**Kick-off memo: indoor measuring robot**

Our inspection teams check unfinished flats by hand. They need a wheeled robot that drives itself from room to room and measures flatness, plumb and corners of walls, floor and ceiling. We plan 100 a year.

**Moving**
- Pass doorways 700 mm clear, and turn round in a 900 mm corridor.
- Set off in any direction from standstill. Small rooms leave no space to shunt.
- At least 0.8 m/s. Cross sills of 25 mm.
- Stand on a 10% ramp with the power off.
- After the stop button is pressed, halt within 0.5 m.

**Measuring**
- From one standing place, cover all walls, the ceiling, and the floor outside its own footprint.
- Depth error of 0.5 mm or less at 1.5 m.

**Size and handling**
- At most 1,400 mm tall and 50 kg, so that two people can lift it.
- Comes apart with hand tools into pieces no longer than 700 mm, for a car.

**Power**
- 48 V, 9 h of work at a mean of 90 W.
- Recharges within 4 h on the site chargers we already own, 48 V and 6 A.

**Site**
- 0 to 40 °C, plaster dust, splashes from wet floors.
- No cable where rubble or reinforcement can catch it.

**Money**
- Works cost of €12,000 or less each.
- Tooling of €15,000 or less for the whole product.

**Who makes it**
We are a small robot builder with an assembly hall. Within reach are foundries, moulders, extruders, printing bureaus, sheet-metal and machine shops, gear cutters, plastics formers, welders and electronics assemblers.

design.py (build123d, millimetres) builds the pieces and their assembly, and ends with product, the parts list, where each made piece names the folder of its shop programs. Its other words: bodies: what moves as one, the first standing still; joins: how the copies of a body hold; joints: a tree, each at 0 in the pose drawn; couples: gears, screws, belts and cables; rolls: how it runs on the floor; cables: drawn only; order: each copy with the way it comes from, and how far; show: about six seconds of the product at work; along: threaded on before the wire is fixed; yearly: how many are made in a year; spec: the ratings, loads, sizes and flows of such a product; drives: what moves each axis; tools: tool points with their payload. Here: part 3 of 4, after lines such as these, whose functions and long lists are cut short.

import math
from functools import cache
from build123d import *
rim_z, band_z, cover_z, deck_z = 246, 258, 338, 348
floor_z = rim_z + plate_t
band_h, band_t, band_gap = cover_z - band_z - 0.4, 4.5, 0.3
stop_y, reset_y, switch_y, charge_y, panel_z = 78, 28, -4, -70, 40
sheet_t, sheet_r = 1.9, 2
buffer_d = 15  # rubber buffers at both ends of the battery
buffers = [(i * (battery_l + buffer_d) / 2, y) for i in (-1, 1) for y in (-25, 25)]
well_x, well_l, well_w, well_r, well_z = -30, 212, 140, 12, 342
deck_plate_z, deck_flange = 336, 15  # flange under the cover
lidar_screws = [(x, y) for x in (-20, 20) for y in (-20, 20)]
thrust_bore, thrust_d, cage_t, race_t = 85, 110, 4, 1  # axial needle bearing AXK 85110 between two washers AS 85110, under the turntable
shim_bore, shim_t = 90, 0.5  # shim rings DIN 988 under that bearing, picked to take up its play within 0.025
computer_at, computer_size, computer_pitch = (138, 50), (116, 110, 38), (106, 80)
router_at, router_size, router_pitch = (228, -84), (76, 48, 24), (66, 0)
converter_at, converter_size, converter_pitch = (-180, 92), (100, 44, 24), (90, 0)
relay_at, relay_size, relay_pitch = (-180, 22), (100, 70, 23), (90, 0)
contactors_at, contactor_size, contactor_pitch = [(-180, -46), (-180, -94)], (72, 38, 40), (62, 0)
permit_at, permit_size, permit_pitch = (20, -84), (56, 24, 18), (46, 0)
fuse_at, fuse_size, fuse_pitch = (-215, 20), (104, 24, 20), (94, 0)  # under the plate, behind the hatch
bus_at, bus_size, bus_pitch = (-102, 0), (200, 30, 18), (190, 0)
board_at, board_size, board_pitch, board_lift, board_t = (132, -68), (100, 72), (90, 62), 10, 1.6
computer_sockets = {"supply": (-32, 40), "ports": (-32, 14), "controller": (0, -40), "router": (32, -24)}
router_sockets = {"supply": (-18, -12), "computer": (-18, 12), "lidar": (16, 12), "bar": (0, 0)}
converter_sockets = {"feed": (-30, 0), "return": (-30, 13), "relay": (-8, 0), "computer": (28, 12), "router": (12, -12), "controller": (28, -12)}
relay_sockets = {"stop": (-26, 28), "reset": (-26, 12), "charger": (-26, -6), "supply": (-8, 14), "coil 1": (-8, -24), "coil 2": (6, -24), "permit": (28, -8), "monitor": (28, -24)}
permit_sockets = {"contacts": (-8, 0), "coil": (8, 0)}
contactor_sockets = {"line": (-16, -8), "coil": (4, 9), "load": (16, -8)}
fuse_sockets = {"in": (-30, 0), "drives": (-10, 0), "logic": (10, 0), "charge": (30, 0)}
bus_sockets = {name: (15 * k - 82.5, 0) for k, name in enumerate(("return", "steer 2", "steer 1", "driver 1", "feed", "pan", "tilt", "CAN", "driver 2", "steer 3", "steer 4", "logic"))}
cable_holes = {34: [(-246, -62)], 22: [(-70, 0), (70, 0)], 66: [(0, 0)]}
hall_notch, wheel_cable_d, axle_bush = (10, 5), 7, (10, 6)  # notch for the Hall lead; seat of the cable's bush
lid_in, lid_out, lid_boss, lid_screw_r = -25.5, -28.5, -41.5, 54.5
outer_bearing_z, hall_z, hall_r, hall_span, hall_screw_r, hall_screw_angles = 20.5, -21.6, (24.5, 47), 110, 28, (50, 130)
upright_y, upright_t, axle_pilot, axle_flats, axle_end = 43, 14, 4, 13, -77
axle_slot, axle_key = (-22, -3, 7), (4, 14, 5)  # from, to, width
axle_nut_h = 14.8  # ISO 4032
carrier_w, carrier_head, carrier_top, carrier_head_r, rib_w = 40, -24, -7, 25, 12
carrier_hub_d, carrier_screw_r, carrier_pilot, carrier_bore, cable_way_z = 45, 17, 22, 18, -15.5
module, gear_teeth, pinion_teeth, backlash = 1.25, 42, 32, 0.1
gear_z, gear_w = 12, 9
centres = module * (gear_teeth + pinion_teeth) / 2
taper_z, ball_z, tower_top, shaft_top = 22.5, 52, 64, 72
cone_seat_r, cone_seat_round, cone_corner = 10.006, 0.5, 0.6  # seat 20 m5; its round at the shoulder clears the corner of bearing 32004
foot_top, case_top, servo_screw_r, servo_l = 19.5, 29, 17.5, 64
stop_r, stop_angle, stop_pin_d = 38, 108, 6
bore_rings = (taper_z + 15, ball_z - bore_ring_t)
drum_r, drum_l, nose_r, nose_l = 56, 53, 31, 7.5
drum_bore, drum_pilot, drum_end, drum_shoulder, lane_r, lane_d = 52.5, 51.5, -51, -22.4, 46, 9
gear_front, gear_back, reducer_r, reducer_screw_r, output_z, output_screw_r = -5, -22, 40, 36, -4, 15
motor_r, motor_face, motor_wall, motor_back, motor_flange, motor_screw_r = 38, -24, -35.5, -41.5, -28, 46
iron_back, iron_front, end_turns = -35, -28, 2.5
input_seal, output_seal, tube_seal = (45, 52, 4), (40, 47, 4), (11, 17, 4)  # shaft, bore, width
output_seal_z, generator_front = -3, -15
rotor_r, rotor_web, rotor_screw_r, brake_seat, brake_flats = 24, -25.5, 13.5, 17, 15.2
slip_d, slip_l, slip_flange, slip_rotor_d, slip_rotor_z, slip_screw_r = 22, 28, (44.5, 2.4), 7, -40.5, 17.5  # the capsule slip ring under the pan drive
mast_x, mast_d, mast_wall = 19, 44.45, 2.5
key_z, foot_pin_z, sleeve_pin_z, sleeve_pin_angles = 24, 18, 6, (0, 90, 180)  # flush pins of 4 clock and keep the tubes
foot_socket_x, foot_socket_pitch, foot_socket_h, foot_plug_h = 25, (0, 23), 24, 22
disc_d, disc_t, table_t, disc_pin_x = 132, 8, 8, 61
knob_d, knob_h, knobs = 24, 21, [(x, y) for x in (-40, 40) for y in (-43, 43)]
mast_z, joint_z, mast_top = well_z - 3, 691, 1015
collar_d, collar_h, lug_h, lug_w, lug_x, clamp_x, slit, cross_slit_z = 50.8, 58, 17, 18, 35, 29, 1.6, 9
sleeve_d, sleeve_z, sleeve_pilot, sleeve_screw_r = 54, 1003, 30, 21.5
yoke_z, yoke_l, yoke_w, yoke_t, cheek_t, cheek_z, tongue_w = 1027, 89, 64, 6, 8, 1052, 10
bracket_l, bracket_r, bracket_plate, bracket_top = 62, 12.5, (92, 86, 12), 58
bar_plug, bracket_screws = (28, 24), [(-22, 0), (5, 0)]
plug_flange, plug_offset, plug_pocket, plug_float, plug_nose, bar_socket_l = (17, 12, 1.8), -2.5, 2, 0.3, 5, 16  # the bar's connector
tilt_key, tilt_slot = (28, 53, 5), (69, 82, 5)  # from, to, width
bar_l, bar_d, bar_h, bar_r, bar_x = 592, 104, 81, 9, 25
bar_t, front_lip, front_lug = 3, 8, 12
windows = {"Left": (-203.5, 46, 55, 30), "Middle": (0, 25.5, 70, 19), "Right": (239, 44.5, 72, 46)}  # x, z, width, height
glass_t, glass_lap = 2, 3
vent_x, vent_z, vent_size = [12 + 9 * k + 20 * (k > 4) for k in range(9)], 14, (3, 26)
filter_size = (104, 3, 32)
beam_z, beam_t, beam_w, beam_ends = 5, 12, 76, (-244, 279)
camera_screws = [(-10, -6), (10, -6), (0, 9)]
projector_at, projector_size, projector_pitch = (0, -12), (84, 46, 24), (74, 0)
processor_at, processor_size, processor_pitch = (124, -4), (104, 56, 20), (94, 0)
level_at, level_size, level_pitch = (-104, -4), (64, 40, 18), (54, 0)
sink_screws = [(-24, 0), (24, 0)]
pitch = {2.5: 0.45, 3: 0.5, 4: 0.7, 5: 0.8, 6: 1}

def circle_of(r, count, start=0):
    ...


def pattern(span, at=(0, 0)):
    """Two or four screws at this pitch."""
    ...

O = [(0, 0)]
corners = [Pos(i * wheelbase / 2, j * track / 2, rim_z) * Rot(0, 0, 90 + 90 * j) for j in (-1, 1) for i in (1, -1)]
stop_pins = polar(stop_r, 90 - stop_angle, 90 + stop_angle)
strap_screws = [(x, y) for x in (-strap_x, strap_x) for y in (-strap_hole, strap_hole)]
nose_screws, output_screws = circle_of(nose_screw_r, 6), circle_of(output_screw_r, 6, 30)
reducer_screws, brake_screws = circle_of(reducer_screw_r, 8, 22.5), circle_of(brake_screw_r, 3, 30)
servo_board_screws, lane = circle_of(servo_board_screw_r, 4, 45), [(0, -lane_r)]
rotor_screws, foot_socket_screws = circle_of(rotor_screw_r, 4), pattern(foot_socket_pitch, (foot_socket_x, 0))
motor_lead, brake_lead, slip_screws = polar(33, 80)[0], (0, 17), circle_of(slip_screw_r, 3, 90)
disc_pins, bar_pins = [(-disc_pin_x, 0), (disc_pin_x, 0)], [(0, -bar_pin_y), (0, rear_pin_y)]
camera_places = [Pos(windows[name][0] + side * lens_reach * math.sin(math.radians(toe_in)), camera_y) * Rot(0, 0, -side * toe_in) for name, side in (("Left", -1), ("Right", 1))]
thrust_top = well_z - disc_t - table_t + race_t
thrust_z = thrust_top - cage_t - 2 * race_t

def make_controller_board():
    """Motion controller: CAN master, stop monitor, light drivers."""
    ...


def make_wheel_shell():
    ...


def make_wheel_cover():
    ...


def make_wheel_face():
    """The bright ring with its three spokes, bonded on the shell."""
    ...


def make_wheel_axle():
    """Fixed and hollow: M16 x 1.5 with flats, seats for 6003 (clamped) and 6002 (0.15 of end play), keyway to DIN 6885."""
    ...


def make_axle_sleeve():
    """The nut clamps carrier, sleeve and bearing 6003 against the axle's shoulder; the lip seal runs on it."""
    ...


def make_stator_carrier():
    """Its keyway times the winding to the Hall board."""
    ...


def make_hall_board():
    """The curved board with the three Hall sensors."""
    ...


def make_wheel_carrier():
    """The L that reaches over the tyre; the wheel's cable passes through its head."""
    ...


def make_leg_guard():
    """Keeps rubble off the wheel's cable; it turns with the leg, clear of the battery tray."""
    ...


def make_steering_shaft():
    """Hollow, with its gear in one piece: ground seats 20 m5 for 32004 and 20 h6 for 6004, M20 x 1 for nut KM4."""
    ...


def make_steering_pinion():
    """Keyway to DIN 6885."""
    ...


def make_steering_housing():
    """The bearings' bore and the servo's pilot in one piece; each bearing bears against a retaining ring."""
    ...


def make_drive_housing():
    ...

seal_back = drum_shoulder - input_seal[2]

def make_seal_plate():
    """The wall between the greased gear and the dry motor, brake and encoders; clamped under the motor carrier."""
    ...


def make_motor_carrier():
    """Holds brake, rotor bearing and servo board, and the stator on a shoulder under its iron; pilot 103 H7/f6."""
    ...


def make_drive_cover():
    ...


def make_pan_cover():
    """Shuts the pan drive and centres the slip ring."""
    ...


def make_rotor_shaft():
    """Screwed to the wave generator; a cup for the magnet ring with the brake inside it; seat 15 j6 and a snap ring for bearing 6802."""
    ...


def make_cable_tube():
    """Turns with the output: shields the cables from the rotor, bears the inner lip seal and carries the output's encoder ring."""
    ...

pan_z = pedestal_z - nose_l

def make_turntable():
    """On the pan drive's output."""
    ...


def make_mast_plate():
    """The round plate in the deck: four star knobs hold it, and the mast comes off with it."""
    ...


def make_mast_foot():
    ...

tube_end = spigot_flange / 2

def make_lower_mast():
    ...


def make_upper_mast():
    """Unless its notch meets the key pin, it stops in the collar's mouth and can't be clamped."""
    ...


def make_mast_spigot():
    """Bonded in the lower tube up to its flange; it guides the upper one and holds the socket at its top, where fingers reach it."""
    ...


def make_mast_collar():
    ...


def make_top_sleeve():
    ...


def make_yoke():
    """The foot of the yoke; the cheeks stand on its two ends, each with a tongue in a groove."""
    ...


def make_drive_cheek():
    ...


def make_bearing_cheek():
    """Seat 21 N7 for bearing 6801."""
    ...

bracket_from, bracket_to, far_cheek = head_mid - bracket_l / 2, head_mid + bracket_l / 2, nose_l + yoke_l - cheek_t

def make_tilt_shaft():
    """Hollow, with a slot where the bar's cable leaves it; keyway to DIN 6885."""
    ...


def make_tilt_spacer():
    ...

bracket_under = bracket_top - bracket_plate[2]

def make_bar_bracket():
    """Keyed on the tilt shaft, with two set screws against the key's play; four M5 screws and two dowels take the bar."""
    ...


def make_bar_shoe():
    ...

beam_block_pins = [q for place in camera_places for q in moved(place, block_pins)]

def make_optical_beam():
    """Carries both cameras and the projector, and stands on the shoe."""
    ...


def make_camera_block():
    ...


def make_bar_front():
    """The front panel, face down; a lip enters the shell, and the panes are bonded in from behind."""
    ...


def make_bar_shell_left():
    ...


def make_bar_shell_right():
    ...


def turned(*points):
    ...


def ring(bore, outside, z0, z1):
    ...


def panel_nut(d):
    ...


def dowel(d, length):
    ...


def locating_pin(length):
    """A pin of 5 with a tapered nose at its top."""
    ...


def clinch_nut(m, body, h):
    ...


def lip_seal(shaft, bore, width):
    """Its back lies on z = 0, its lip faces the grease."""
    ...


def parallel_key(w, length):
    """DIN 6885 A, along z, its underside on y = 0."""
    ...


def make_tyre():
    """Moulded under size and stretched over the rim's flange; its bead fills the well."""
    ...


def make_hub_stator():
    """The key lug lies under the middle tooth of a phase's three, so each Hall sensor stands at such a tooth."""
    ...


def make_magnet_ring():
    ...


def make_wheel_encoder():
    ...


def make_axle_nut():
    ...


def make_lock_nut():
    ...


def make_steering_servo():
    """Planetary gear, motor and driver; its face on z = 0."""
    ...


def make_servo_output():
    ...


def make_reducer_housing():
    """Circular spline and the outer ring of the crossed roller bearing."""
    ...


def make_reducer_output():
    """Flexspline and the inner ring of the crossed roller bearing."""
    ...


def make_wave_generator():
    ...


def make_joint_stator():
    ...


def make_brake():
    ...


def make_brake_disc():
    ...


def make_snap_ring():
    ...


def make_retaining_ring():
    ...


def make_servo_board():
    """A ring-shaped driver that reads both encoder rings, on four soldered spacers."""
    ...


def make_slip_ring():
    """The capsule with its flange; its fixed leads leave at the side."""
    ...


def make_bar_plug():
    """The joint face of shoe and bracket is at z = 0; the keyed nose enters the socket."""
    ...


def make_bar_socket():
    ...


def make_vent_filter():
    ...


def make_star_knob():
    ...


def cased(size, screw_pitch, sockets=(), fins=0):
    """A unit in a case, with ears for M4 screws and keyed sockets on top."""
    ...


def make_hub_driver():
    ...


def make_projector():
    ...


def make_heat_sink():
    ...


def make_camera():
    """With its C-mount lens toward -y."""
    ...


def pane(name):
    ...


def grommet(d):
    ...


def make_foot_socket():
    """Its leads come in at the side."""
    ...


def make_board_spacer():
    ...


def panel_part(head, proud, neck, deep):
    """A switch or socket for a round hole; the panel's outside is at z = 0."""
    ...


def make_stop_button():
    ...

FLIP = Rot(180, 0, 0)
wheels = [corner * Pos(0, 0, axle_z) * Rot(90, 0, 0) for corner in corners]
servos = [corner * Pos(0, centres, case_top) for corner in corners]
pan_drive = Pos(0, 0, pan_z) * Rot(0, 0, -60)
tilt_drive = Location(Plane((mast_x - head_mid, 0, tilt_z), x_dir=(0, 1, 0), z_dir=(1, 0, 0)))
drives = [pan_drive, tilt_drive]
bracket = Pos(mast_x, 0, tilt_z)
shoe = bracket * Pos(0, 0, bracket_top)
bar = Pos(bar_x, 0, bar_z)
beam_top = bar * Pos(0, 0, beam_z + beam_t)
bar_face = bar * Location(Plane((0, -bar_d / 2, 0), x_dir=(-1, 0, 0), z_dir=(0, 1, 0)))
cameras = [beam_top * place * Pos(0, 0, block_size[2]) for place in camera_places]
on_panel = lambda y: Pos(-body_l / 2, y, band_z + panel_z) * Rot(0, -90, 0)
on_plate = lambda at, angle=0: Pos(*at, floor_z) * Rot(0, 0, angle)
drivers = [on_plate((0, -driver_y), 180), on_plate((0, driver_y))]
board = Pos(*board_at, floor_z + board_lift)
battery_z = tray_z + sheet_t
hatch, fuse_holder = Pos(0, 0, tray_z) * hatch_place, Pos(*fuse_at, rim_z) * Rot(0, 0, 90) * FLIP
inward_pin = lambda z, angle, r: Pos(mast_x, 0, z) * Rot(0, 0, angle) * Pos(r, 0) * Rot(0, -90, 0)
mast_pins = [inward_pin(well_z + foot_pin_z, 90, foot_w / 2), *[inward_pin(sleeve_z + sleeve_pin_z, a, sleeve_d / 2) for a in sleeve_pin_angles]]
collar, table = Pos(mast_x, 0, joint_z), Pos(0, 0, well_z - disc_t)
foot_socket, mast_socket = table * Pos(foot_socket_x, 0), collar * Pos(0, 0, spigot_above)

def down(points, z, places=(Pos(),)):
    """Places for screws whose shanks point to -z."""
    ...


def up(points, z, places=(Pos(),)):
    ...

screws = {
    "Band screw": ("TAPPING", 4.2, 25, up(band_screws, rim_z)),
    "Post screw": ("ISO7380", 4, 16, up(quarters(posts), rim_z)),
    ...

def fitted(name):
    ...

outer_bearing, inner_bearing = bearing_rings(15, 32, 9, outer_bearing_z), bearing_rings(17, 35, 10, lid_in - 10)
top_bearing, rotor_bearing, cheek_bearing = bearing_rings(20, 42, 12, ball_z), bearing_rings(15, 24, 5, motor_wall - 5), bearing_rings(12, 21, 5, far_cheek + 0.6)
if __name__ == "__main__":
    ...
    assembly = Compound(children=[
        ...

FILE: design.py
        *[place * turned((2, 0), (buffer_d / 2, 0), (buffer_d / 2, 15), (0, 15), (0, 5), (2, 5)) for place in down(buffers, battery_z)],  # Battery buffer
        *[place * clinch_nut(4, 7.9, 2) for place in down(strap_screws, battery_z + sheet_t)],  # Strap nut
        *[place * make_hub_driver() for place in drivers],  # Hub motor driver
        on_plate(computer_at) * cased(computer_size, computer_pitch, computer_sockets.values(), 7),  # Computer-1
        on_plate(router_at) * cased(router_size, router_pitch, router_sockets.values()),  # Router-1
        on_plate(converter_at) * cased(converter_size, converter_pitch, converter_sockets.values()),  # Converter-1
        on_plate(relay_at) * cased(relay_size, relay_pitch, relay_sockets.values()),  # Safety relay-1
        *[on_plate(at) * cased(contactor_size, contactor_pitch, contactor_sockets.values()) for at in contactors_at],  # Contactor
        on_plate(permit_at) * cased(permit_size, permit_pitch, permit_sockets.values()),  # Permit relay-1
        fuse_holder * cased(fuse_size, fuse_pitch, fuse_sockets.values()),  # Fuse-1
        on_plate(bus_at, 90) * cased(bus_size, bus_pitch, bus_sockets.values()),  # Bus block-1
        board * make_controller_board(),  # Controller board-1
        *[place * make_board_spacer() for place in down(pattern(board_pitch, board_at), floor_z)],  # Board spacer
        on_panel(stop_y) * make_stop_button(),  # Emergency stop button-1
        on_panel(switch_y) * panel_part(24, 3, 20, 28),  # Main switch-1
        on_panel(reset_y) * panel_part(19, 3, 16, 24),  # Reset button-1
        on_panel(charge_y) * panel_part(23, 2.4, 19, 24),  # Charge socket-1
        on_panel(stop_y) * panel_nut(22),  # Stop button nut-1
        on_panel(switch_y) * panel_nut(20),  # Switch nut-1
        on_panel(reset_y) * panel_nut(16),  # Reset button nut-1
        on_panel(charge_y) * panel_nut(19),  # Socket nut-1
        *[place * grommet(34) for place in down(cable_holes[34], rim_z)],  # Grommet
        *[place * grommet(22) for place in down(cable_holes[22], rim_z)],  # Small grommet
        *[place * grommet(66) for place in down(cable_holes[66], rim_z)],  # Large grommet

        *[place * make_steering_housing() for place in corners],  # Steering housing
        *[place * Pos(0, 0, z) * make_retaining_ring() for place in corners for z in bore_rings],  # Retaining ring
        *[place * make_steering_shaft() for place in corners],  # Steering shaft
        *[place * turned((10, taper_z, cone_corner), (14.5, taper_z), (17.5, taper_z + 0.5), (15, taper_z + 14), (10, taper_z + 14)) for place in corners],  # Taper bearing cone
        *[place * turned((17.05, taper_z + 3), (21, taper_z + 3), (21, taper_z + 15, 0.5), (14.85, taper_z + 15)) for place in corners],  # Taper bearing cup
        *[place * top_bearing[0] for place in corners],  # Steering bearing inner
        *[place * top_bearing[1] for place in corners],  # Steering bearing outer
        *[place * Pos(0, 0, tower_top) * make_lock_nut() for place in corners],  # Lock nut
        *[place * make_steering_servo() for place in servos],  # Steering servo
        *[place * make_servo_output() for place in servos],  # Servo output
        *[place * make_steering_pinion() for place in down([(0, centres)], gear_z, corners)],  # Steering pinion
        *[place * ring(4.3, 12, 0, 1) for place in down([(0, centres)], gear_z - 1, corners)],  # Pinion washer
        *[place * dowel(stop_pin_d, 24) for place in down(stop_pins, carrier_top + 1, corners)],  # Stop pin
        *[place * make_wheel_carrier() for place in corners],  # Wheel carrier
        *[place * make_leg_guard() for place in corners],  # Leg guard
        *[place * turned((22, carrier_top), (25.5, carrier_top), (25.5, -3), (24, -2.6), (27.5, -0.6), (27.5, 0.6), (26.6, 0.6), (22, -2.4)) for place in corners],  # Steering seal
        *[place * Pos(0, upright_y + upright_t, cable_way_z) * Rot(90, 0, 0) * ring(wheel_cable_d, 12.6, 0, 6) for place in corners],  # Carrier bush
        *[place * turned((4, -6), (5.2, -6, 0.5), (5.2, 0), (7.5, 0), (7.5, 1), (4, 1, 0.6)) for place in down(O, shaft_top, corners)],  # Shaft bush

        *[place * make_wheel_axle() for place in wheels],  # Wheel axle
        *[place * Pos(0, 6, sum(axle_key[:2]) / 2) * parallel_key(5, 10) for place in wheels],  # Axle key
        *[place * make_stator_carrier() for place in wheels],  # Stator carrier
        *[place * make_hub_stator() for place in wheels],  # Hub motor stator
        *[place * Pos(0, 0, hall_z - board_t) * make_hall_board() for place in wheels],  # Hall board
        *[place * make_wheel_encoder() for place in wheels],  # Wheel encoder
        *[place * ring(38, 48, lid_in, lid_in + 1) for place in wheels],  # Wheel encoder ring
        *[place * make_magnet_ring() for place in wheels],  # Hub motor rotor
        *[place * make_wheel_shell() for place in wheels],  # Wheel shell
        *[place * make_wheel_cover() for place in wheels],  # Wheel cover
        *[place * make_wheel_face() for place in wheels],  # Wheel face
        *[place * make_tyre() for place in wheels],  # Tyre
        *[place * outer_bearing[0] for place in wheels],  # Shell bearing inner
        *[place * outer_bearing[1] for place in wheels],  # Shell bearing outer
        *[place * inner_bearing[0] for place in wheels],  # Cover bearing inner
        *[place * inner_bearing[1] for place in wheels],  # Cover bearing outer
        *[place * Pos(0, 0, lid_boss) * turned((11, 1.5), (12, 0), (15, 0), (15, 4), (13.9, 4), (13.9, 1.2), (12.6, 1.2), (12.2, 3.2), (11, 2.5)) for place in wheels],  # Axle seal
        *[place * make_axle_sleeve() for place in wheels],  # Axle sleeve
        *[place * ring(wheel_cable_d, axle_bush[0] + 0.4, axle_end, axle_end + axle_bush[1]) for place in wheels],  # Axle bush
        *[place * Pos(0, 0, -upright_y - upright_t - 3) * ring(17, 30, 0, 3) for place in wheels],  # Axle washer
        *[place * Pos(0, 0, -upright_y - upright_t - 3 - axle_nut_h) * make_axle_nut() for place in wheels],  # Axle nut, thread lock

        *[place * make_drive_housing() for place in drives],  # Drive housing
        pan_drive * make_reducer_housing(),  # Pan reducer-1
        pan_drive * make_reducer_output(),  # Pan flexspline-1
        pan_drive * make_wave_generator(),  # Pan wave generator-1
        tilt_drive * make_reducer_housing(),  # Tilt reducer-1
        tilt_drive * make_reducer_output(),  # Tilt flexspline-1
        tilt_drive * make_wave_generator(),  # Tilt wave generator-1
        *[place * make_seal_plate() for place in drives],  # Seal plate
        *[place * lip_seal(*input_seal) for place in down(O, seal_back, drives)],  # Input seal
        *[place * lip_seal(*tube_seal) for place in down(O, generator_front - tube_seal[2], drives)],  # Tube seal
        pan_drive * Pos(0, 0, output_seal_z + output_seal[2]) * FLIP * lip_seal(*output_seal),  # Pan seal-1
        pan_drive * Pos(*lane[0]) * turned((0, -5), (lane_d / 2 + 0.2, -5, 0.6), (lane_d / 2 + 0.2, 0), (6, 0), (6, 1.5), (0, 1.5)),  # Blanking plug-1
        *[place * make_motor_carrier() for place in drives],  # Motor carrier
        *[place * make_joint_stator() for place in drives],  # Joint motor stator
        *[place * ring(2 * rotor_r + 0.02, 55, iron_back, iron_front) for place in drives],  # Joint motor rotor
        *[place * make_rotor_shaft() for place in drives],  # Rotor shaft
        *[place * make_brake() for place in drives],  # Brake
        *[place * make_brake_disc() for place in drives],  # Brake disc
        *[place * rotor_bearing[0] for place in drives],  # Rotor bearing inner
        *[place * rotor_bearing[1] for place in drives],  # Rotor bearing outer
        *[place * make_snap_ring() for place in drives],  # Snap ring
        *[place * ring(15.06, 26, -43, -41.8) for place in drives],  # Rotor encoder ring
        *[place * make_cable_tube() for place in drives],  # Cable tube
        *[place * ring(11.02, 17, -44.9, -43.4) for place in drives],  # Output encoder ring
        *[place * make_servo_board() for place in drives],  # Servo driver board
        tilt_drive * make_drive_cover(),  # Drive cover-1
        pan_drive * make_pan_cover(),  # Pan cover-1
        *[place * clinch_nut(3, 6.3, 1.5) for place in down(slip_screws, drum_end, [pan_drive])],  # Pan cover nut
        pan_drive * make_slip_ring(),  # Slip ring-1
        pan_drive * Pos(0, 0, drum_end - 10) * dowel(slip_rotor_d, slip_rotor_z - drum_end + 10),  # Slip ring rotor-1
        pan_drive * ring(slip_rotor_d - 0.2, 9.3, slip_rotor_z - 4, slip_rotor_z),  # Coupling sleeve-1
        tilt_drive * Pos(0, 0, -drum_l) * turned((0, -0.8), (17.5, -0.8, 0.4), (17.5, 0), (15.9, 0), (15.9, 1.1), (16.4, 1.1), (15.6, 2), (14.9, 2), (14.9, 0), (0, 0)),  # Drive cap-1

        Pos(0, 0, thrust_z - shim_t) * ring(shim_bore, thrust_d, 0, shim_t),  # Thrust shim-1
        Pos(0, 0, thrust_z) * ring(thrust_bore, thrust_d, 0, race_t + cage_t),  # Thrust bearing lower-1
        Pos(0, 0, thrust_top - race_t) * ring(thrust_bore, thrust_d, 0, race_t),  # Thrust bearing upper-1
        Pos(0, 0, pan_z) * make_turntable(),  # Turntable-1
        Pos(0, 0, deck_plate_z) * turned(*[(disc_d / 2 + r, z) for r, z in ((-1, -8), (4.5, -8), (4.5, -3.4), (1.5, -3), (6, -0.6), (6, 0.6), (5, 0.6), (0, -2.4), (-1, -2.6))]),  # Deck seal-1
        *[place * locating_pin(16) for place in down(disc_pins, well_z - 16)],  # Turntable pin
        foot_socket * make_foot_socket(),  # Foot socket-1
        foot_socket * Pos(0, 0, foot_socket_h) * turned((0, -6), (5.5, -6), (5.5, 0), (7.5, 0), (7.5, foot_plug_h, 1.5), (0, foot_plug_h)),  # Foot plug-1
        table * make_mast_plate(),  # Mast plate-1
        *[place * make_star_knob() for place in down(knobs, well_z)],  # Star knob
        Pos(mast_x, 0, well_z) * make_mast_foot(),  # Mast foot-1
        collar * Pos(0, 0, -tube_end) * Rot(0, 0, 90) * Rot(0, 180, 0) * make_lower_mast(),  # Lower mast-1
        collar * Pos(0, 0, tube_end) * Rot(0, 0, 90) * make_upper_mast(),  # Upper mast-1
        collar * make_mast_spigot(),  # Mast spigot-1
        collar * make_mast_collar(),  # Mast collar-1
        *[inward_pin(joint_z + z, 180, collar_d / 2) * dowel(4, 5) for z in (-key_z, key_z)],  # Key pin
        *[place * dowel(4, 10) for place in mast_pins],  # Mast pin
        mast_socket * turned((0, -16), (10, -16), (10, 0), (12, 0), (12, 3), (8, 3), (8, -4), (0, -4)),  # Mast socket-1
        mast_socket * turned((0, -4), (8, -4), (8, 3), (11, 3), (11, 25), (7, 30), (0, 30)),  # Mast plug-1
        Pos(mast_x, 0, sleeve_z) * make_top_sleeve(),  # Top sleeve-1
        Pos(mast_x, 0, yoke_z) * make_yoke(),  # Yoke-1
        tilt_drive * Pos(0, 0, nose_l) * make_drive_cheek(),  # Drive cheek-1
        tilt_drive * Pos(0, 0, far_cheek) * make_bearing_cheek(),  # Bearing cheek-1
        tilt_drive * Pos(0, 0, nose_l + 3) * turned((11, 2), (12.5, 5), (17.5, 5), (17.5, 0), (16, 0), (16, 3.5), (13, 3.5), (12.5, 0.5), (11, 1)),  # Tilt seal-1
        tilt_drive * make_tilt_shaft(),  # Tilt shaft-1
        tilt_drive * Pos(5, 0, sum(tilt_key[:2]) / 2) * Rot(0, 0, -90) * parallel_key(5, 25),  # Tilt key-1
        tilt_drive * make_tilt_spacer(),  # Tilt spacer-1
        tilt_drive * cheek_bearing[0],  # Cheek bearing inner-1
        tilt_drive * cheek_bearing[1],  # Cheek bearing outer-1
        bracket * make_bar_bracket(),  # Bar bracket-1
        shoe * Pos(*bar_plug) * make_bar_socket(),  # Bar socket-1
        bracket * Pos(*bar_plug, bracket_under) * ring(9, 13, -2.5, 0),  # Bar socket nut-1

        shoe * make_bar_shoe(),  # Bar shoe-1
        shoe * Pos(*bar_plug) * make_bar_plug(),  # Bar plug-1
        *[place * locating_pin(28) for place in up(bar_pins, 28 - bracket_plate[2], [shoe])],  # Shoe pin
        bar * Pos(0, 0, beam_z) * make_optical_beam(),  # Optical beam-1
        *[beam_top * place * make_camera_block() for place in camera_places],  # Camera block
        *[place * dowel(3, 16) for place in down(beam_block_pins, -9, [beam_top])],  # Block pin
        *[place * make_camera() for place in cameras],  # Camera
        beam_top * Pos(*projector_at) * make_projector(),  # Projector-1
        beam_top * Pos(*projector_at, projector_size[2]) * make_heat_sink(),  # Heat sink-1
        beam_top * Pos(*processor_at) * cased(processor_size, processor_pitch, fins=11),  # Head processor-1
        beam_top * Pos(*level_at) * cased(level_size, level_pitch),  # Inclinometer-1
        bar * make_bar_shell_left(),  # Bar shell left-1
        bar * make_bar_shell_right(),  # Bar shell right-1
        *[bar * Pos(side * (vent_x[0] + vent_x[-1]) / 2, (bar_d - filter_size[1]) / 2 - bar_t, vent_z + vent_size[1] / 2) * make_vent_filter() for side in (-1, 1)],  # Vent filter
        bar_face * make_bar_front(),  # Bar front-1
        bar_face * Pos(-windows["Left"][0], windows["Left"][1], bar_t - glass_t) * pane("Left"),  # Left window-1
        bar_face * Pos(-windows["Middle"][0], windows["Middle"][1], bar_t - glass_t) * pane("Middle"),  # Middle window-1
        bar_face * Pos(-windows["Right"][0], windows["Right"][1], bar_t - glass_t) * pane("Right"),  # Right window-1

        *fitted("Band screw"),  # Band screw
        *fitted("Post screw"),  # Post screw
        *fitted("Underframe screw, thread lock"),  # Underframe screw, thread lock
        *fitted("Hatch screw"),  # Hatch screw
        *fitted("Holder screw, thread lock"),  # Holder screw, thread lock
        *fitted("Strap screw, thread lock"),  # Strap screw, thread lock
        *fitted("Buffer screw, thread lock"),  # Buffer screw, thread lock
        *fitted("Unit screw, thread lock"),  # Unit screw, thread lock
        *fitted("Riser screw, thread lock"),  # Riser screw, thread lock
        *fitted("Lidar screw"),  # Lidar screw
        *fitted("Board screw"),  # Board screw
        *fitted("Pillar screw, thread lock"),  # Pillar screw, thread lock
        *fitted("Deck screw, thread lock"),  # Deck screw, thread lock
        *fitted("Port screw"),  # Port screw
        *fitted("Wheel cover screw, thread lock"),  # Wheel cover screw, thread lock
        *fitted("Hall board screw, thread lock"),  # Hall board screw, thread lock
        *fitted("Carrier screw, thread lock"),  # Carrier screw, thread lock
        *fitted("Guard screw, thread lock"),  # Guard screw, thread lock
        *fitted("Housing screw, thread lock"),  # Housing screw, thread lock
        *fitted("Servo screw, thread lock"),  # Servo screw, thread lock
        *fitted("Pinion screw, thread lock"),  # Pinion screw, thread lock
        *fitted("Reducer screw, thread lock"),  # Reducer screw, thread lock
        *fitted("Rotor screw, thread lock"),  # Rotor screw, thread lock
        *fitted("Motor screw, thread lock"),  # Motor screw, thread lock
        *fitted("Brake screw, thread lock"),  # Brake screw, thread lock
        *fitted("Servo board screw, thread lock"),  # Servo board screw, thread lock
        *fitted("Drive cover screw"),  # Drive cover screw
        *fitted("Slip ring screw, thread lock"),  # Slip ring screw, thread lock
        *fitted("Pan mount screw, thread lock"),  # Pan mount screw, thread lock
        *fitted("Turntable screw, thread lock"),  # Turntable screw, thread lock
        *fitted("Socket screw, thread lock"),  # Socket screw, thread lock
        *fitted("Foot screw, thread lock"),  # Foot screw, thread lock
        *fitted("Clamp screw"),  # Clamp screw
        *fitted("Yoke screw, thread lock"),  # Yoke screw, thread lock
        *fitted("Cheek screw, thread lock"),  # Cheek screw, thread lock
        *fitted("Tilt mount screw, thread lock"),  # Tilt mount screw, thread lock
        *fitted("Tilt shaft screw, thread lock"),  # Tilt shaft screw, thread lock
        *fitted("Bracket screw, thread lock"),  # Bracket screw, thread lock
        *fitted("Bar screw"),  # Bar screw
        *fitted("Lock screw"),  # Lock screw
        *fitted("Beam screw, thread lock"),  # Beam screw, thread lock
        *fitted("Camera screw, thread lock"),  # Camera screw, thread lock
        *fitted("Block screw, thread lock"),  # Block screw, thread lock
        *fitted("Optics screw, thread lock"),  # Optics screw, thread lock
        *fitted("Heat sink screw"),  # Heat sink screw
        *fitted("Shell screw"),  # Shell screw
        *fitted("Front screw"),  # Front screw
    ])

# ======== Product
BLACK, STEEL, ALU = "#1b1b1d paint", "blackened steel", "aluminium"
AL, SHEET, C45, NYLON = "aluminium 6061-T6", "aluminium 5052-H32", "steel C45", "PA12"

made = {
    (AL, BLACK): ["Main plate", "Deck plate", "Port panel", "Wheel carrier", "Drive housing", "Drive cover", "Pan cover", "Mast plate", "Mast foot", "Lower mast", "Upper mast", "Mast collar", "Top sleeve",
                  "Yoke", "Drive cheek", "Bearing cheek", "Tilt spacer", "Bar bracket", "Bar shoe", "Optical beam", "Camera block"],
    (AL, "#2c2c2e paint"): ["Wheel shell"],
    (AL, "#262a2a paint"): ["Bar front"],
    (AL, ALU): ["Pedestal pillar", "Deck spacer", "Pedestal plate", "Wheel cover", "Wheel face", "Stator carrier", "Steering housing", "Motor carrier", "Seal plate", "Turntable", "Mast spigot"],
    (SHEET, "#1d1a17 paint"): ["Underframe", "Service hatch"],
    (SHEET, ALU): ["Battery strap", "Lidar riser"],
    (C45, STEEL): ["Wheel axle", "Axle sleeve", "Steering shaft", "Rotor shaft", "Cable tube", "Tilt shaft"],
    ("alloy steel 42CrMo4", STEEL): ["Steering pinion"],
    ("ABS", "#f4f5f8 plastic"): ["Lower rim", "Top cover", "Cover post"],
    ("ABS", "#1b1b1d plastic"): ["Lidar collar"],
    ("acrylic", "white plastic"): ["Front lens", "Rear lens"],
    (NYLON, "#121214 paint"): ["Band side", "Band front", "Service panel", "Band front left", "Band front right", "Band rear left", "Band rear right", "Leg guard"],
    (NYLON, "#262a2a paint"): ["Bar shell left", "Bar shell right"],
    ("FR4", "green plastic"): ["Controller board", "Hall board"],
}


def thread(male, d, z0, z1, points=O, lead=None):
    return [{"male": male, "d": d, "pitch": lead or pitch[d], "from": [x, y, z0], "to": [x, y, z1]} for x, y in points]


def part(name, grams=None, finish="black plastic", material=None, threads=None):
    return {key: value for key, value in {"bought": name, "finish": finish, "grams": grams, "material": material, "threads": threads}.items() if value}


standard = lambda name: {"bought": name}
HUB = "frameless outer-rotor hub motor 48 V 200 W, 27 teeth, 30 magnets, 5 N m rated, 12 N m peak, stator with a locating lug"
SERVO = "servo gearmotor 42 mm 48 V 60 W with planetary gearbox 30:1, absolute encoder and CAN driver, 5.6 N m rated, 11 N m peak"
MOTOR = "frameless brushless motor 76 x 7, 48 V 100 W, 0.35 N m rated, 0.9 N m peak"
BRAKE = "spring-applied brake 48 V 4 W, 0.3 N m"
TAPER = "tapered roller bearing 32004, 20 x 42 x 15"
THRUST = "axial needle roller bearing AXK 85110 with two washers AS 85110, 85 x 110 x 6, greased"
STOP, SWITCH, CHARGE = "emergency stop button 22 mm, latching, two NC contacts, with nut", "main switch 20 mm, 60 V 10 A, with nut", "charge socket 19 mm, 60 V 10 A, shrouded, with a pilot contact that the plug opens, and nut"
SLIP = "capsule slip ring 22 mm, 12 ways: Ethernet with PoE, CAN and 2 x 5 A at 60 V"
reducer = lambda ratio: f"flat strain wave reducer size 17, ratio {ratio}, with crossed roller bearing"
bought = {
    "Front LED strip": part("LED strip 24 V 2 W, 5 x 280", 4, "white plastic"),
    "Rear LED strip": part("LED strip 24 V 1 W, 5 x 135", 2, "white plastic"),
    "Battery gauge": part("battery gauge display 5 V 0.2 W, 41 x 56", 20),
    "Lidar scanner": part("2D lidar scanner 48 V 3 W, Ethernet with PoE, 360 degrees", 190, "#2a2a2d plastic", threads=thread(False, 3, 0, 8, lidar_screws)),
    "USB ports": part("panel module with three USB-A sockets, 5 V", 25),
    "Battery": part("lithium-ion battery pack 48 V 20 Ah 960 Wh with protection board, thermistor and plugs", 5400, "#27408b plastic"),
    "Battery pad": part("foam pad 26 x 136 x 8, self-adhesive", 3, "black foam", "foam"),
    "Strap nut": standard("CLINCH M4"),
    "Hatch nut": standard("CLINCH M4"),
    "Pan cover nut": standard("CLINCH M3"),
    "Post insert": standard("INSERT M4x8"),
    "Cover gasket": part("closed-cell foam tape 6 x 2, self-adhesive", 2, "black foam", "foam"),
    "Port gasket": part("closed-cell foam tape 4 x 2, self-adhesive", 1, "black foam", "foam"),
    "Vent filter": part("dust filter mat 104 x 32 x 3 with a self-adhesive rim", 1, "black foam", "foam"),
    "Battery buffer": part("buffer 15 x 15, rubber on a steel foot with thread M4", 5, "black rubber", threads=thread(False, 4, 0, 5)),
    "Hub motor driver": part("dual hub motor servo driver 48 V, 2 x 15 A, CAN, with braking resistors of 1.5 ohm that close on the phases when its supply falls", 400, "#303236 paint", AL),
    "Computer": part("fanless computer 24 V 25 W", 600, "#3a3d42 paint", AL),
    "Router": part("mobile data router 24 V 4 W, with a switch that gives PoE+ of 30 W a port", 120, "#3a3d42 paint"),
    "Converter": part("DC-DC converter 48 V to 24 V, 150 W", 240, ALU, AL),
    "Safety relay": part("two-channel safety relay 24 V 2 W with off-delay, feedback loop and monitored reset", 170, "yellow plastic"),
    "Permit relay": part("relay module with two NO contacts, coil 24 V 0.4 W, 1440 ohm", 30, "grey plastic"),
    "Contactor": part("DC contactor 60 V 50 A with precharge and mirror contact, coil 24 V 2 W with suppressor", 260),
    "Fuse": part("three-way fuse holder with fuses 58 V 40 A, 5 A and 10 A", 70, "orange plastic"),
    "Bus block": part("distribution block 48 V 60 A with fused outlets and CAN hub, twelve keyed sockets", 160, "grey plastic"),
    "Board spacer": part("hex spacer M3 x 10, male and female", 2, "brass", "brass C360", thread(True, 3, 0, -5) + thread(False, 3, board_lift, board_lift - 7)),
    "Emergency stop button": part(STOP, 40, "#4a0f0f plastic", threads=thread(True, 22, 0, -12, lead=1)),
    "Main switch": part(SWITCH, 35, threads=thread(True, 20, 0, -12, lead=1)),
    "Reset button": part("push button 16 mm, one NO contact 24 V, with nut", 12, "#27408b plastic", threads=thread(True, 16, 0, -12, lead=1)),
    "Charge socket": part(CHARGE, 25, threads=thread(True, 19, 0, -12, lead=1)),
    "Stop button nut": part("ring nut M22 x 1", 2, threads=thread(False, 22, -band_t, -band_t - 3, lead=1)),
    "Switch nut": part("ring nut M20 x 1", 2, threads=thread(False, 20, -band_t, -band_t - 3, lead=1)),
    "Reset button nut": part("ring nut M16 x 1", 2, threads=thread(False, 16, -band_t, -band_t - 3, lead=1)),
    "Socket nut": part("ring nut M19 x 1", 2, threads=thread(False, 19, -band_t, -band_t - 3, lead=1)),
    **{name: part(f"grommet for a hole of {d}", 3, "black rubber", "rubber") for name, d in (("Grommet", 34), ("Small grommet", 22), ("Large grommet", 66))},
    **{name: part(f"cable bush for a cable of {wheel_cable_d} in a hole of {d}", 1, "black rubber", "rubber") for name, d in (("Axle bush", 10), ("Carrier bush", 12), ("Shaft bush", 10))},
    "Taper bearing cone": part(TAPER, 60, "steel", "bearing steel 100Cr6"),
    "Taper bearing cup": part(TAPER, 38, "steel", "bearing steel 100Cr6"),
    "Lock nut": part("bearing lock nut KM4, M20 x 1, self-locking", 20, "steel", C45, thread(False, 20, 0, 6, lead=1)),
    "Steering servo": part(SERVO, 370, "#303236 paint", threads=thread(False, 3, 0, 8, circle_of(servo_screw_r, 4, 45))),
    "Servo output": part(SERVO, 30, "steel", threads=thread(False, 4, gear_z - case_top + 0.3, gear_z + gear_w - case_top + 2)),
    "Pinion washer": part("large washer ISO 7093 M4", 1, "zinc steel", "mild steel S235"),
    "Steering seal": part("V-ring seal VA-45", 4, "black rubber", "rubber NBR"),
    "Axle key": part("parallel key DIN 6885 A 5 x 5 x 10", 2, "steel", C45),
    "Tilt key": part("parallel key DIN 6885 A 5 x 5 x 25", 5, "steel", C45),
    "Hub motor stator": part(HUB, 680, "copper"),
    "Hub motor rotor": part(HUB, 320, "steel"),
    "Wheel encoder": part("magnetic encoder head 5 V, 4096 counts", 2),
    "Wheel encoder ring": part("magnetic encoder ring 38 x 48", 3, "#4a3a30 plastic"),
    "Tyre": part("solid rubber tyre 175 x 48 with bead", 680, "#2b2b2c rubber", "rubber"),
    "Axle seal": part("lip seal 22 x 30 x 4", 3, "black rubber", "rubber NBR"),
    "Tilt seal": part("lip seal 22 x 35 x 5", 4, "black rubber", "rubber NBR"),
    **{name: part("lip seal {} x {} x {}".format(*size), grams, "black rubber", "rubber NBR") for name, size, grams in (("Input seal", input_seal, 4), ("Pan seal", output_seal, 3), ("Tube seal", tube_seal, 1))},
    "Thrust bearing lower": part(THRUST, 92, "steel", "bearing steel 100Cr6"),
    "Thrust bearing upper": part(THRUST, 29, "steel", "bearing steel 100Cr6"),
    "Thrust shim": part("shim rings DIN 988 90 x 110, 0.1 to 0.9 in all, in steps of 0.05", 12, "steel", "steel DC01"),
    "Deck seal": part("V-ring seal VL-130", 14, "black rubber", "rubber NBR"),
    "Blanking plug": part("blanking plug for a hole of 9", 1, "black rubber", "rubber NBR"),
    "Slip ring": part(SLIP, 30),
    "Slip ring rotor": part(SLIP, 5),
    "Coupling sleeve": part("rubber sleeve 7 x 9 x 4", 0.2, "black rubber", "rubber NBR"),
    "Axle washer": standard("ISO7089 M16"),
    "Axle nut, thread lock": standard("ISO4032 M16x1.5"),
    **{f"{axis} {name}": part(reducer(ratio), grams, "steel", threads=threads) for axis, ratio in (("Pan", 50), ("Tilt", 100))
       for name, grams, threads in (("reducer", 290, None), ("flexspline", 95, thread(False, 4, output_z, output_z - 9.5, output_screws)), ("wave generator", 45, thread(False, 3, gear_back, generator_front, rotor_screws)))},
    "Joint motor stator": part(MOTOR, 125, "copper"),
    "Joint motor rotor": part(MOTOR, 30, "steel"),
    "Brake": part(BRAKE, 50, "steel", threads=thread(False, 2.5, motor_wall, motor_wall + 6, brake_screws)),
    "Brake disc": part(BRAKE, 12, "#6b5a45 plastic"),
    "Snap ring": {**part("snap ring for a shaft of 15, 1 thick", 0.6, STEEL, "spring steel"), "flexible": True},
    "Retaining ring": {**part("retaining ring without lugs for a bore of 42, 1.75 thick", 6, STEEL, "spring steel"), "flexible": True},
    "Rotor encoder ring": part("magnetic encoder ring 15 x 26", 2, "#4a3a30 plastic"),
    "Output encoder ring": part("absolute encoder ring 11 x 17, 17 bits", 1, "#4a3a30 plastic"),
    "Servo driver board": part("ring servo driver 48 V 6 A, CAN, with brake output and two encoder heads", 25, "green plastic"),
    "Drive cap": part("snap-in blanking cap for a hole of 32 in a wall of 1", 1, "#1b1b1d plastic", "LDPE"),
    "Star knob": {**part("star knob 24 with stud M6 x 15", 8, "#1b1b1d plastic"), "threads": thread(True, 6, 0, -15)},
    "Foot socket": part("keyed round socket 15 mm with flange, 12 poles, 60 V 5 A", 10),
    "Foot plug": part("keyed round plug 15 mm, 12 poles, 60 V 5 A", 8),
    "Mast socket": part("keyed round socket 20 mm, 12 poles, 60 V 5 A", 15),
    "Mast plug": part("keyed round plug 20 mm, 12 poles, 60 V 5 A", 15),
    "Bar socket": part("keyed blind-mate socket 9 mm with flange, 8 poles, Ethernet with PoE", 3, threads=thread(True, 9, -8, -bar_socket_l, lead=0.5)),
    "Bar socket nut": part("ring nut M9 x 0.5", 1, threads=thread(False, 9, 0, -2.5, lead=0.5)),
    "Bar plug": part("keyed floating blind-mate plug 9 mm with flange, 8 poles, Ethernet with PoE", 3),
    "Camera": part("5 megapixel global-shutter camera 12 V 3 W with C-mount lens and filter", 150, "#303236 paint", threads=thread(False, 3, 0, 6, camera_screws)),
    "Projector": part("laser pattern projector 12 V 8 W", 210, "#303236 paint", AL, thread(False, 3, projector_size[2], projector_size[2] - 7, sink_screws)),
    "Heat sink": part("extruded heat sink 62 x 46 x 12", 40, "#1b1b1d paint", "aluminium 6063-T6"),
    "Head processor": part("vision processor 8 W, fed by PoE+ 48 V, with trigger, 12 V and 5 V outputs", 190, ALU, AL),
    "Inclinometer": part("two-axis inclinometer 5 V 0.3 W, 0.001 degree", 80, "#2f5fa8 paint"),
    **{f"{name} window": part(f"coated filter glass {w + 2 * glass_lap} x {h + 2 * glass_lap} x 2", None, "#45464c plastic", "glass") for name, (_, _, w, h) in windows.items()},
    **{f"{name} bearing {side}": standard(f"BEARING {size}") for name, size in (("Steering", 6004), ("Shell", 6002), ("Cover", 6003), ("Rotor", 6802), ("Cheek", 6801)) for side in ("inner", "outer")},
    **{name: standard(f"ISO2338 {size}") for name, size in (("Stop pin", "6x24"), ("Key pin", "4x5"), ("Mast pin", "4x10"), ("Block pin", "3x16"))},
    **{name: part(f"locating dowel pin 5 m6 x {length} with tapered nose", None, "steel", "bearing steel 100Cr6") for name, length in (("Turntable pin", 16), ("Shoe pin", 28))},
    **{name: standard(f"{kind} {'' if kind == 'TAPPING' else 'M'}{d}x{length}") for name, (kind, d, length, _) in screws.items()},
}
for name in ("Port screw", "Yoke screw, thread lock", "Cheek screw, thread lock", "Tilt mount screw, thread lock", "Bracket screw, thread lock", "Bar screw", "Lock screw", "Shell screw", "Drive cover screw",
             "Carrier screw, thread lock", "Underframe screw, thread lock", "Strap screw, thread lock", "Buffer screw, thread lock", "Band screw", "Post screw", "Housing screw, thread lock", "Hatch screw", "Deck screw, thread lock", "Guard screw, thread lock", "Key pin", "Mast pin"):
    bought[name]["finish"] = STEEL


def at(k, *names, each=1):
    """The copies of these pieces that belong to module k."""
    return [f"{name}-{k * each + i + 1}" for name in names for i in range(each)]


def every(name, count=None):
    return at(0, name, each=count or len(screws[name][3]))


one = lambda *names: at(0, *names)
spot = lambda place, x=0, y=0, z=0: [round(v, 3) for v in (place * Pos(x, y, z)).position]
way = lambda place, x, y, z: [round(b - a, 3) for a, b in zip(spot(place), spot(place, x, y, z))]
names = ("front right", "rear right", "front left", "rear left")
UP, DOWN, FRONT, REAR, NEAR, FAR = [0, 0, 1], [0, 0, -1], [1, 0, 0], [-1, 0, 0], [0, -1, 0], [0, 1, 0]

bodies = {"chassis": one("Main plate")}
for k, name in enumerate(names):
    bodies[f"carrier {name}"] = [*at(k, "Steering shaft", "Taper bearing cone", "Steering bearing inner", "Lock nut", "Wheel carrier", "Steering seal", "Wheel axle", "Axle key", "Stator carrier", "Hub motor stator", "Hall board",
                                     "Wheel encoder", "Shell bearing inner", "Cover bearing inner", "Axle sleeve", "Axle washer", "Axle nut, thread lock", "Axle bush", "Carrier bush", "Shaft bush"),
                                 *at(k, "Carrier screw, thread lock", each=4), *at(k, "Hall board screw, thread lock", each=2),
                                 *at(k, "Leg guard"), *at(k, "Guard screw, thread lock", each=2), *at(4 + k, "Guard screw, thread lock", each=2)]
    bodies[f"wheel {name}"] = [*at(k, "Wheel shell", "Wheel cover", "Wheel face", "Tyre", "Hub motor rotor", "Wheel encoder ring", "Shell bearing outer", "Cover bearing outer", "Axle seal"), *at(k, "Wheel cover screw, thread lock", each=6)]
    bodies[f"pinion {name}"] = at(k, "Servo output", "Steering pinion", "Pinion washer", "Pinion screw, thread lock")
for k, axis in enumerate(("Pan", "Tilt")):
    bodies[f"{axis.lower()} rotor"] = [*one(f"{axis} wave generator"), *at(k, "Rotor shaft", "Joint motor rotor", "Brake disc", "Rotor bearing inner", "Snap ring", "Rotor encoder ring", "Tube seal"), *at(k, "Rotor screw, thread lock", each=4)]
bodies["mast"] = [*one("Pan flexspline", "Cable tube", "Output encoder ring", "Slip ring rotor", "Coupling sleeve", "Thrust bearing upper", "Turntable", "Deck seal", "Foot socket", "Foot plug", "Mast plate", "Mast foot", "Lower mast", "Upper mast", "Mast spigot", "Mast collar", "Mast socket", "Mast plug",
                       "Top sleeve", "Yoke", "Drive cheek", "Bearing cheek", "Tilt seal", "Cheek bearing outer", "Tilt reducer", "Drive cover", "Drive cap"), *every("Turntable pin", 2), *every("Key pin", 2), *every("Mast pin", 4), *every("Star knob", 4),
                  *[copy for name in ("Turntable screw, thread lock", "Socket screw, thread lock", "Foot screw, thread lock", "Clamp screw", "Yoke screw, thread lock", "Cheek screw, thread lock",
                                      "Tilt mount screw, thread lock") for copy in every(name)],
                  *at(1, "Drive housing", "Motor carrier", "Joint motor stator", "Brake", "Rotor bearing outer", "Servo driver board", "Seal plate", "Input seal"),
                  *at(1, "Reducer screw, thread lock", each=8), *at(1, "Brake screw, thread lock", each=3), *at(1, "Motor screw, thread lock", "Servo board screw, thread lock", "Drive cover screw", each=4)]
bodies["bar"] = [*one("Tilt flexspline", "Tilt shaft", "Tilt key", "Tilt spacer", "Cheek bearing inner", "Bar bracket", "Bar socket", "Bar socket nut", "Bar shoe", "Bar plug", "Optical beam", "Projector", "Heat sink", "Head processor", "Inclinometer",
                      "Bar shell left", "Bar shell right", "Bar front", "Left window", "Middle window", "Right window"), *at(1, "Cable tube", "Output encoder ring"), *at(0, "Shoe pin", "Camera block", "Camera", "Vent filter", each=2), *every("Block pin", 4),
                 *[copy for name in ("Tilt shaft screw, thread lock", "Bracket screw, thread lock", "Bar screw", "Lock screw", "Beam screw, thread lock", "Camera screw, thread lock",
                                     "Block screw, thread lock", "Optics screw, thread lock", "Heat sink screw", "Shell screw", "Front screw") for copy in every(name)]]

corner_bands = {"Front": ("Band front left-1", "Band front right-1"), "Rear": ("Band rear right-1", "Band rear left-1")}
# Each wheel cover is laid in flange sealant
joins = [
    *[[*at(k, a, b), how] for k in range(4) for a, b, how in (
        ("Taper bearing cup", "Steering housing", "press"), ("Steering bearing outer", "Steering housing", "press"), ("Taper bearing cone", "Steering shaft", "press"), ("Steering seal", "Wheel carrier", "press"),
        ("Stator carrier", "Wheel axle", "glue"), ("Hub motor stator", "Stator carrier", "glue"), ("Wheel encoder", "Stator carrier", "glue"), ("Wheel encoder ring", "Wheel cover", "glue"),
        ("Hub motor rotor", "Wheel shell", "glue"), ("Wheel face", "Wheel shell", "glue"), ("Tyre", "Wheel shell", "glue"), ("Shell bearing outer", "Wheel shell", "press"), ("Cover bearing outer", "Wheel cover", "press"),
        ("Axle seal", "Wheel cover", "press"), ("Axle bush", "Wheel axle", "press"), ("Carrier bush", "Wheel carrier", "press"), ("Shaft bush", "Steering shaft", "press"))],
    *[[pin, *at(k, "Steering housing"), "press"] for k in range(4) for pin in at(k, "Stop pin", each=2)],
    *[[clip, *at(k, "Steering housing"), "snap"] for k in range(4) for clip in at(k, "Retaining ring", each=2)],
    *[[*at(k, a, b), how] for k in range(2) for a, b, how in (
        ("Joint motor stator", "Motor carrier", "glue"), ("Rotor bearing outer", "Motor carrier", "press"), ("Joint motor rotor", "Rotor shaft", "glue"), ("Snap ring", "Rotor shaft", "snap"),
        ("Rotor encoder ring", "Rotor shaft", "glue"), ("Output encoder ring", "Cable tube", "glue"), ("Input seal", "Seal plate", "press"), ("Battery pad", "Battery strap", "glue"))],
    *[[*at(k, "Cable tube"), f"{axis} flexspline-1", "glue"] for k, axis in enumerate(("Pan", "Tilt"))],
    *[[*at(k, "Tube seal"), f"{axis} wave generator-1", "press"] for k, axis in enumerate(("Pan", "Tilt"))],
    *[[*at(k, "Vent filter"), f"Bar shell {side}-1", "glue"] for k, side in enumerate(("left", "right"))],
    *[[*at(k, "Post insert", "Cover post"), "press"] for k in range(8)],
    *[[*at(k, "Mast pin"), "Top sleeve-1" if k else "Mast foot-1", "press"] for k in range(4)],
    *[[f"{end} {what}-{k + 1}", corner_bands[end][k], "glue"] for end in corner_bands for k in range(2) for what in ("lens", "LED strip")],
    *[[post, "Top cover-1", "glue"] for post in every("Cover post", 8)],
    *[[nut, *at(k, "Battery strap"), "press"] for k in range(2) for nut in at(k, "Strap nut", each=2)],
    *[[pin, into, "press"] for name, count, into in (("Turntable pin", 2, "Turntable-1"), ("Shoe pin", 2, "Bar shoe-1"), ("Block pin", 4, "Optical beam-1"), ("Key pin", 2, "Mast collar-1"),
                                                     ("Hatch nut", 2, "Underframe-1"), ("Pan cover nut", 3, "Pan cover-1")) for pin in every(name, count)],
    *[[*one(a, b), how] for a, b, how in (
        ("Battery gauge", "Top cover", "glue"), ("Lidar collar", "Top cover", "glue"), ("USB ports", "Port panel", "glue"), ("Lower mast", "Mast foot", "glue"), ("Mast spigot", "Lower mast", "glue"),
        ("Upper mast", "Top sleeve", "glue"), ("Mast collar", "Lower mast", "clamp"), ("Mast collar", "Upper mast", "clamp"), ("Mast socket", "Mast spigot", "glue"),
        ("Mast plug", "Mast socket", "press"), ("Foot plug", "Foot socket", "press"), ("Tilt seal", "Drive cheek", "press"), ("Cheek bearing outer", "Bearing cheek", "press"),
        ("Pan seal", "Drive housing", "press"), ("Blanking plug", "Drive housing", "press"), ("Deck seal", "Turntable", "press"), ("Coupling sleeve", "Slip ring rotor", "press"), ("Coupling sleeve", "Cable tube", "press"),
        ("Cover gasket", "Top cover", "glue"), ("Port gasket", "Deck plate", "glue"),
        ("Left window", "Bar front", "glue"), ("Middle window", "Bar front", "glue"), ("Right window", "Bar front", "glue"))],
    ["Drive cap-1", "Drive cover-1", "snap"],
]

# The ranges are the controller's; pins stop the steering 6 degrees further on. Torques are the motor's through the gearing, or the gear's limit if that is less.
# Pan needs no stop and no turn counter, as its leads go through a slip ring. The fine angle of pan and tilt is the rotor's; the output ring, calibrated after assembly, tells which turn of the rotor it is.
joints, couples, motors = [], [], []
for k, name in enumerate(names):
    joints += [{"name": f"steer {name}", "type": "hinge", "on": "chassis", "moves": f"carrier {name}", "at": spot(corners[k], z=taper_z), "axis": UP, "range": [-90, 90]},
               {"name": f"wheel {name}", "type": "hinge", "on": f"carrier {name}", "moves": f"wheel {name}", "at": spot(wheels[k]), "axis": FAR},
               {"name": f"pinion {name}", "type": "hinge", "on": "chassis", "moves": f"pinion {name}", "at": spot(servos[k]), "axis": UP}]
    couples += [{"follows": f"pinion {name}", "drive": f"steer {name}", "ratio": -gear_teeth / pinion_teeth, "between": at(k, "Steering pinion", "Steering shaft")}]
    motors += [{"joint": f"steer {name}", "by": at(k, "Steering servo", "Servo output"), "rated": 7, "peak": 14, "speed": 180},
               {"joint": f"wheel {name}", "by": at(k, "Hub motor stator", "Hub motor rotor"), "rated": 5, "peak": 12, "speed": 660}]
for k, (axis, on, moves, reach, ratio, rated, peak) in enumerate((("Pan", "chassis", "mast", 180, 50, 11, 23), ("Tilt", "mast", "bar", 90, 100, 16, 37))):
    name, line = axis.lower(), {"at": spot(drives[k], z=-10), "axis": way(drives[k], 0, 0, 1)}
    joints += [{"name": name, "type": "hinge", "on": on, "moves": moves, **line, "range": [-reach, reach]}, {"name": f"{name} rotor", "type": "hinge", "on": on, "moves": f"{name} rotor", **line}]
    couples += [{"follows": f"{name} rotor", "drive": name, "ratio": -ratio, "between": one(f"{axis} wave generator", f"{axis} flexspline"), "unit": True}]
    motors += [{"joint": name, "by": at(k, "Joint motor stator", "Joint motor rotor"), "rated": rated, "peak": peak, "speed": 60, "brake": True}]


# ---- Order of assembly
def put(copies, side=None, travel=60):
    return {"put": copies, "from": side, "travel": travel} if side else {"put": copies}


def group(name, *steps):
    return {"group": name, "steps": list(steps)}


def corner_steps(k):
    """The tapered bearing comes apart: its cone is pressed on the bare shaft, which stands on its gear, and its cup into the bare housing. The shaft then slides through the ball bearing."""
    out, inward = way(wheels[k], 0, 0, 1), way(wheels[k], 0, 0, -1)
    return [
        group(f"steering shaft {k + 1}", put(at(k, "Steering shaft")), put(at(k, "Taper bearing cone"), UP)),
        group(f"steering unit {k + 1}", put(at(k, "Steering housing")), put(at(k, "Stop pin", each=2), DOWN), put(at(2 * k, "Retaining ring"), DOWN), put(at(2 * k + 1, "Retaining ring"), UP),
              put(at(k, "Taper bearing cup"), DOWN), put(at(k, "Steering bearing outer", "Steering bearing inner"), UP), put(at(k, "Steering servo", "Servo output"), UP, 70), put(at(k, "Servo screw, thread lock", each=4), DOWN),
              put([f"@steering shaft {k + 1}"], DOWN, 90), put(at(k, "Lock nut"), UP), put(at(k, "Shaft bush"), UP), put(at(k, "Steering pinion"), DOWN), put(at(k, "Pinion washer"), DOWN), put(at(k, "Pinion screw, thread lock"), DOWN)),
        group(f"stator {k + 1}", put(at(k, "Wheel axle")), put(at(k, "Axle key"), UP), put(at(k, "Stator carrier"), out, 70), put(at(k, "Hub motor stator"), inward, 100), put(at(k, "Hall board"), inward),
              put(at(k, "Hall board screw, thread lock", each=2), inward), put(at(k, "Wheel encoder"), inward), put(at(k, "Axle bush"), inward)),
        group(f"hub cover {k + 1}", put(at(k, "Wheel cover")), put(at(k, "Cover bearing outer", "Cover bearing inner"), out), put(at(k, "Axle seal"), inward), put(at(k, "Wheel encoder ring"), out)),
        group(f"hub wheel {k + 1}", put(at(k, "Wheel shell")), put(at(k, "Wheel face"), out), put(at(k, "Shell bearing outer", "Shell bearing inner"), inward), put(at(k, "Hub motor rotor"), inward),
              put([f"@stator {k + 1}"], inward, 70), put([f"@hub cover {k + 1}"], inward, 70), put(at(k, "Wheel cover screw, thread lock", each=6), inward), put(at(k, "Axle sleeve"), inward), put(at(k, "Tyre"), out, 70)),
        group(f"leg {k + 1}", put(at(k, "Wheel carrier")), put(at(k, "Steering seal"), UP), put(at(k, "Carrier bush"), inward)),
    ]


def drive_steps(k, axis):
    front, back = way(drives[k], 0, 0, 1), way(drives[k], 0, 0, -1)
    seal, cover = ([put(one("Pan seal"), back, 70)], ["@pan cover"]) if axis == "Pan" else ([], one("Drive cover"))
    return [
        group(f"{axis} gear", put(one(f"{axis} reducer", f"{axis} flexspline", f"{axis} wave generator")), put(at(k, "Cable tube"), front), put(at(k, "Tube seal"), back)),
        group(f"{axis} seal plate", put(at(k, "Seal plate")), put(at(k, "Input seal"), front)),
        group(f"{axis} rotor", put(at(k, "Rotor shaft")), put(at(k, "Joint motor rotor"), back)),
        group(f"{axis} motor", put(at(k, "Motor carrier")), put(at(k, "Rotor bearing outer", "Rotor bearing inner"), front), put(at(k, "Joint motor stator"), front), put(at(k, "Brake", "Brake disc"), front),
              put(at(k, "Brake screw, thread lock", each=3), back)),
        group(f"{axis} drive", put(at(k, "Drive housing")), *seal, put([f"@{axis} gear"], back, 70), put(at(k, "Reducer screw, thread lock", each=8), back),
              put([f"@{axis} seal plate"], back), put([f"@{axis} rotor"], back), put(at(k, "Rotor screw, thread lock", each=4), back), put([f"@{axis} motor"], back), put(at(k, "Motor screw, thread lock", each=4), back),
              put(at(k, "Snap ring"), back), put(at(k, "Rotor encoder ring"), back), put(at(k, "Output encoder ring"), back), put(at(k, "Servo driver board"), back), put(at(k, "Servo board screw, thread lock", each=4), back), put(cover, back),
              put(at(k, "Drive cover screw", each=4), back)),
    ]


def light_steps(end, k):
    side = [0.7 if end == "Front" else -0.7, 0.7 if "left" in corner_bands[end][k] else -0.7, 0]
    return group(f"{end} corner {k + 1}", put([corner_bands[end][k]]), put(at(k, f"{end} LED strip"), side, 120), put(at(k, f"{end} lens"), side, 120))


# Each wheel's cable, with its contacts crimped on, is drawn by a wire through leg and steering shaft; its plug is housed and plugged in while the cover is still off.
# With its cable drawn, each leg is turned toward the robot's near end, and its guard pushed on over the cable.
# The pack is plugged in last, through the hatch. To change it, steer the wheels to 49 degrees while they have power, unplug it there and lower the underframe between tyres and guards.
# The thrust bearing's shims are picked with a depth gauge, from its upper washer to the pan drive's output, against the same step of the turntable.
# Each mast plug hangs on the lead of the tube above it, and goes in just before that tube is lowered
order = [
    group("pan cover", put(one("Pan cover")), put(every("Pan cover nut", 3), UP)),
    group("slip ring", put(one("Slip ring", "Slip ring rotor")), put(one("Coupling sleeve"), UP)),
    *[step for k in range(4) for step in corner_steps(k)], *drive_steps(0, "Pan"), *drive_steps(1, "Tilt"),
    *[light_steps(end, k) for end in corner_bands for k in range(2)],
    group("rear panel", put(one("Service panel")), put(one("Emergency stop button", "Reset button", "Main switch", "Charge socket"), REAR), put(one("Stop button nut", "Reset button nut", "Switch nut", "Socket nut"), FRONT)),
    group("lidar", put(one("Lidar riser")), put(one("Lidar scanner"), UP), put(every("Lidar screw"), DOWN, 90)),
    group("turntable", put(one("Turntable")), put(every("Turntable pin", 2), UP)),
    group("pedestal", put(["@Pan drive"]), put(["@slip ring"], DOWN), put(every("Slip ring screw, thread lock"), DOWN), put(one("Blanking plug"), UP),
          put(one("Pedestal plate"), UP), put(every("Pan mount screw, thread lock"), UP), put(one("Thrust shim"), UP), put(one("Thrust bearing lower", "Thrust bearing upper"), UP), put(["@turntable"], UP), put(every("Turntable screw, thread lock"), UP),
          put(one("Deck seal"), UP), put(one("Foot socket"), UP), put(every("Socket screw, thread lock"), UP)),
    group("ports", put(one("Port panel")), put(one("USB ports"), DOWN)),
    group("cover", put(one("Top cover")), put(every("Cover post", 8), DOWN), put(every("Post insert", 8), DOWN), put(one("Cover gasket"), DOWN, 100), put(one("Lidar collar", "Battery gauge"), UP)),
    *[group(f"strap {k + 1}", put(at(k, "Battery strap")), put(at(k, "Strap nut", each=2), UP, 80), put(at(k, "Battery pad"), DOWN, 80)) for k in range(2)],
    group("battery tray", put(one("Underframe")), put(every("Hatch nut", 2), way(hatch, 0, 0, -1), 30), put(every("Battery buffer", 4), UP, 100), put(every("Buffer screw, thread lock"), DOWN),
          put(one("Battery"), UP, 100), put(["@strap 1"], UP, 100), put(["@strap 2"], UP, 100), put(every("Strap screw, thread lock"), DOWN)),
    group("lower mast", put(one("Mast plate")), put(one("Mast foot"), UP), put(every("Foot screw, thread lock"), DOWN), put(one("Lower mast"), UP), put(one("Mast pin"), FAR), put(one("Mast spigot"), UP), put(one("Mast socket"), UP),
          put(one("Mast collar"), UP, 120), put(every("Key pin", 2), REAR)),
    group("far cheek", put(one("Bearing cheek")), put(one("Cheek bearing outer", "Cheek bearing inner"), REAR)),
    group("tilt axis", put(["@Tilt drive"]), put(one("Drive cap"), REAR), put(one("Tilt shaft"), FRONT), put(every("Tilt shaft screw, thread lock"), FRONT, 110), put(one("Drive cheek"), FRONT, 110), put(every("Tilt mount screw, thread lock"), FRONT, 100),
          put(one("Tilt seal"), FRONT, 100), put(one("Tilt key"), FAR), put(one("Bar bracket"), FRONT, 120), put(every("Bracket screw, thread lock"), DOWN), put(one("Tilt spacer"), FRONT), put(["@far cheek"], FRONT), put(one("Bar socket"), UP), put(one("Bar socket nut"), DOWN)),
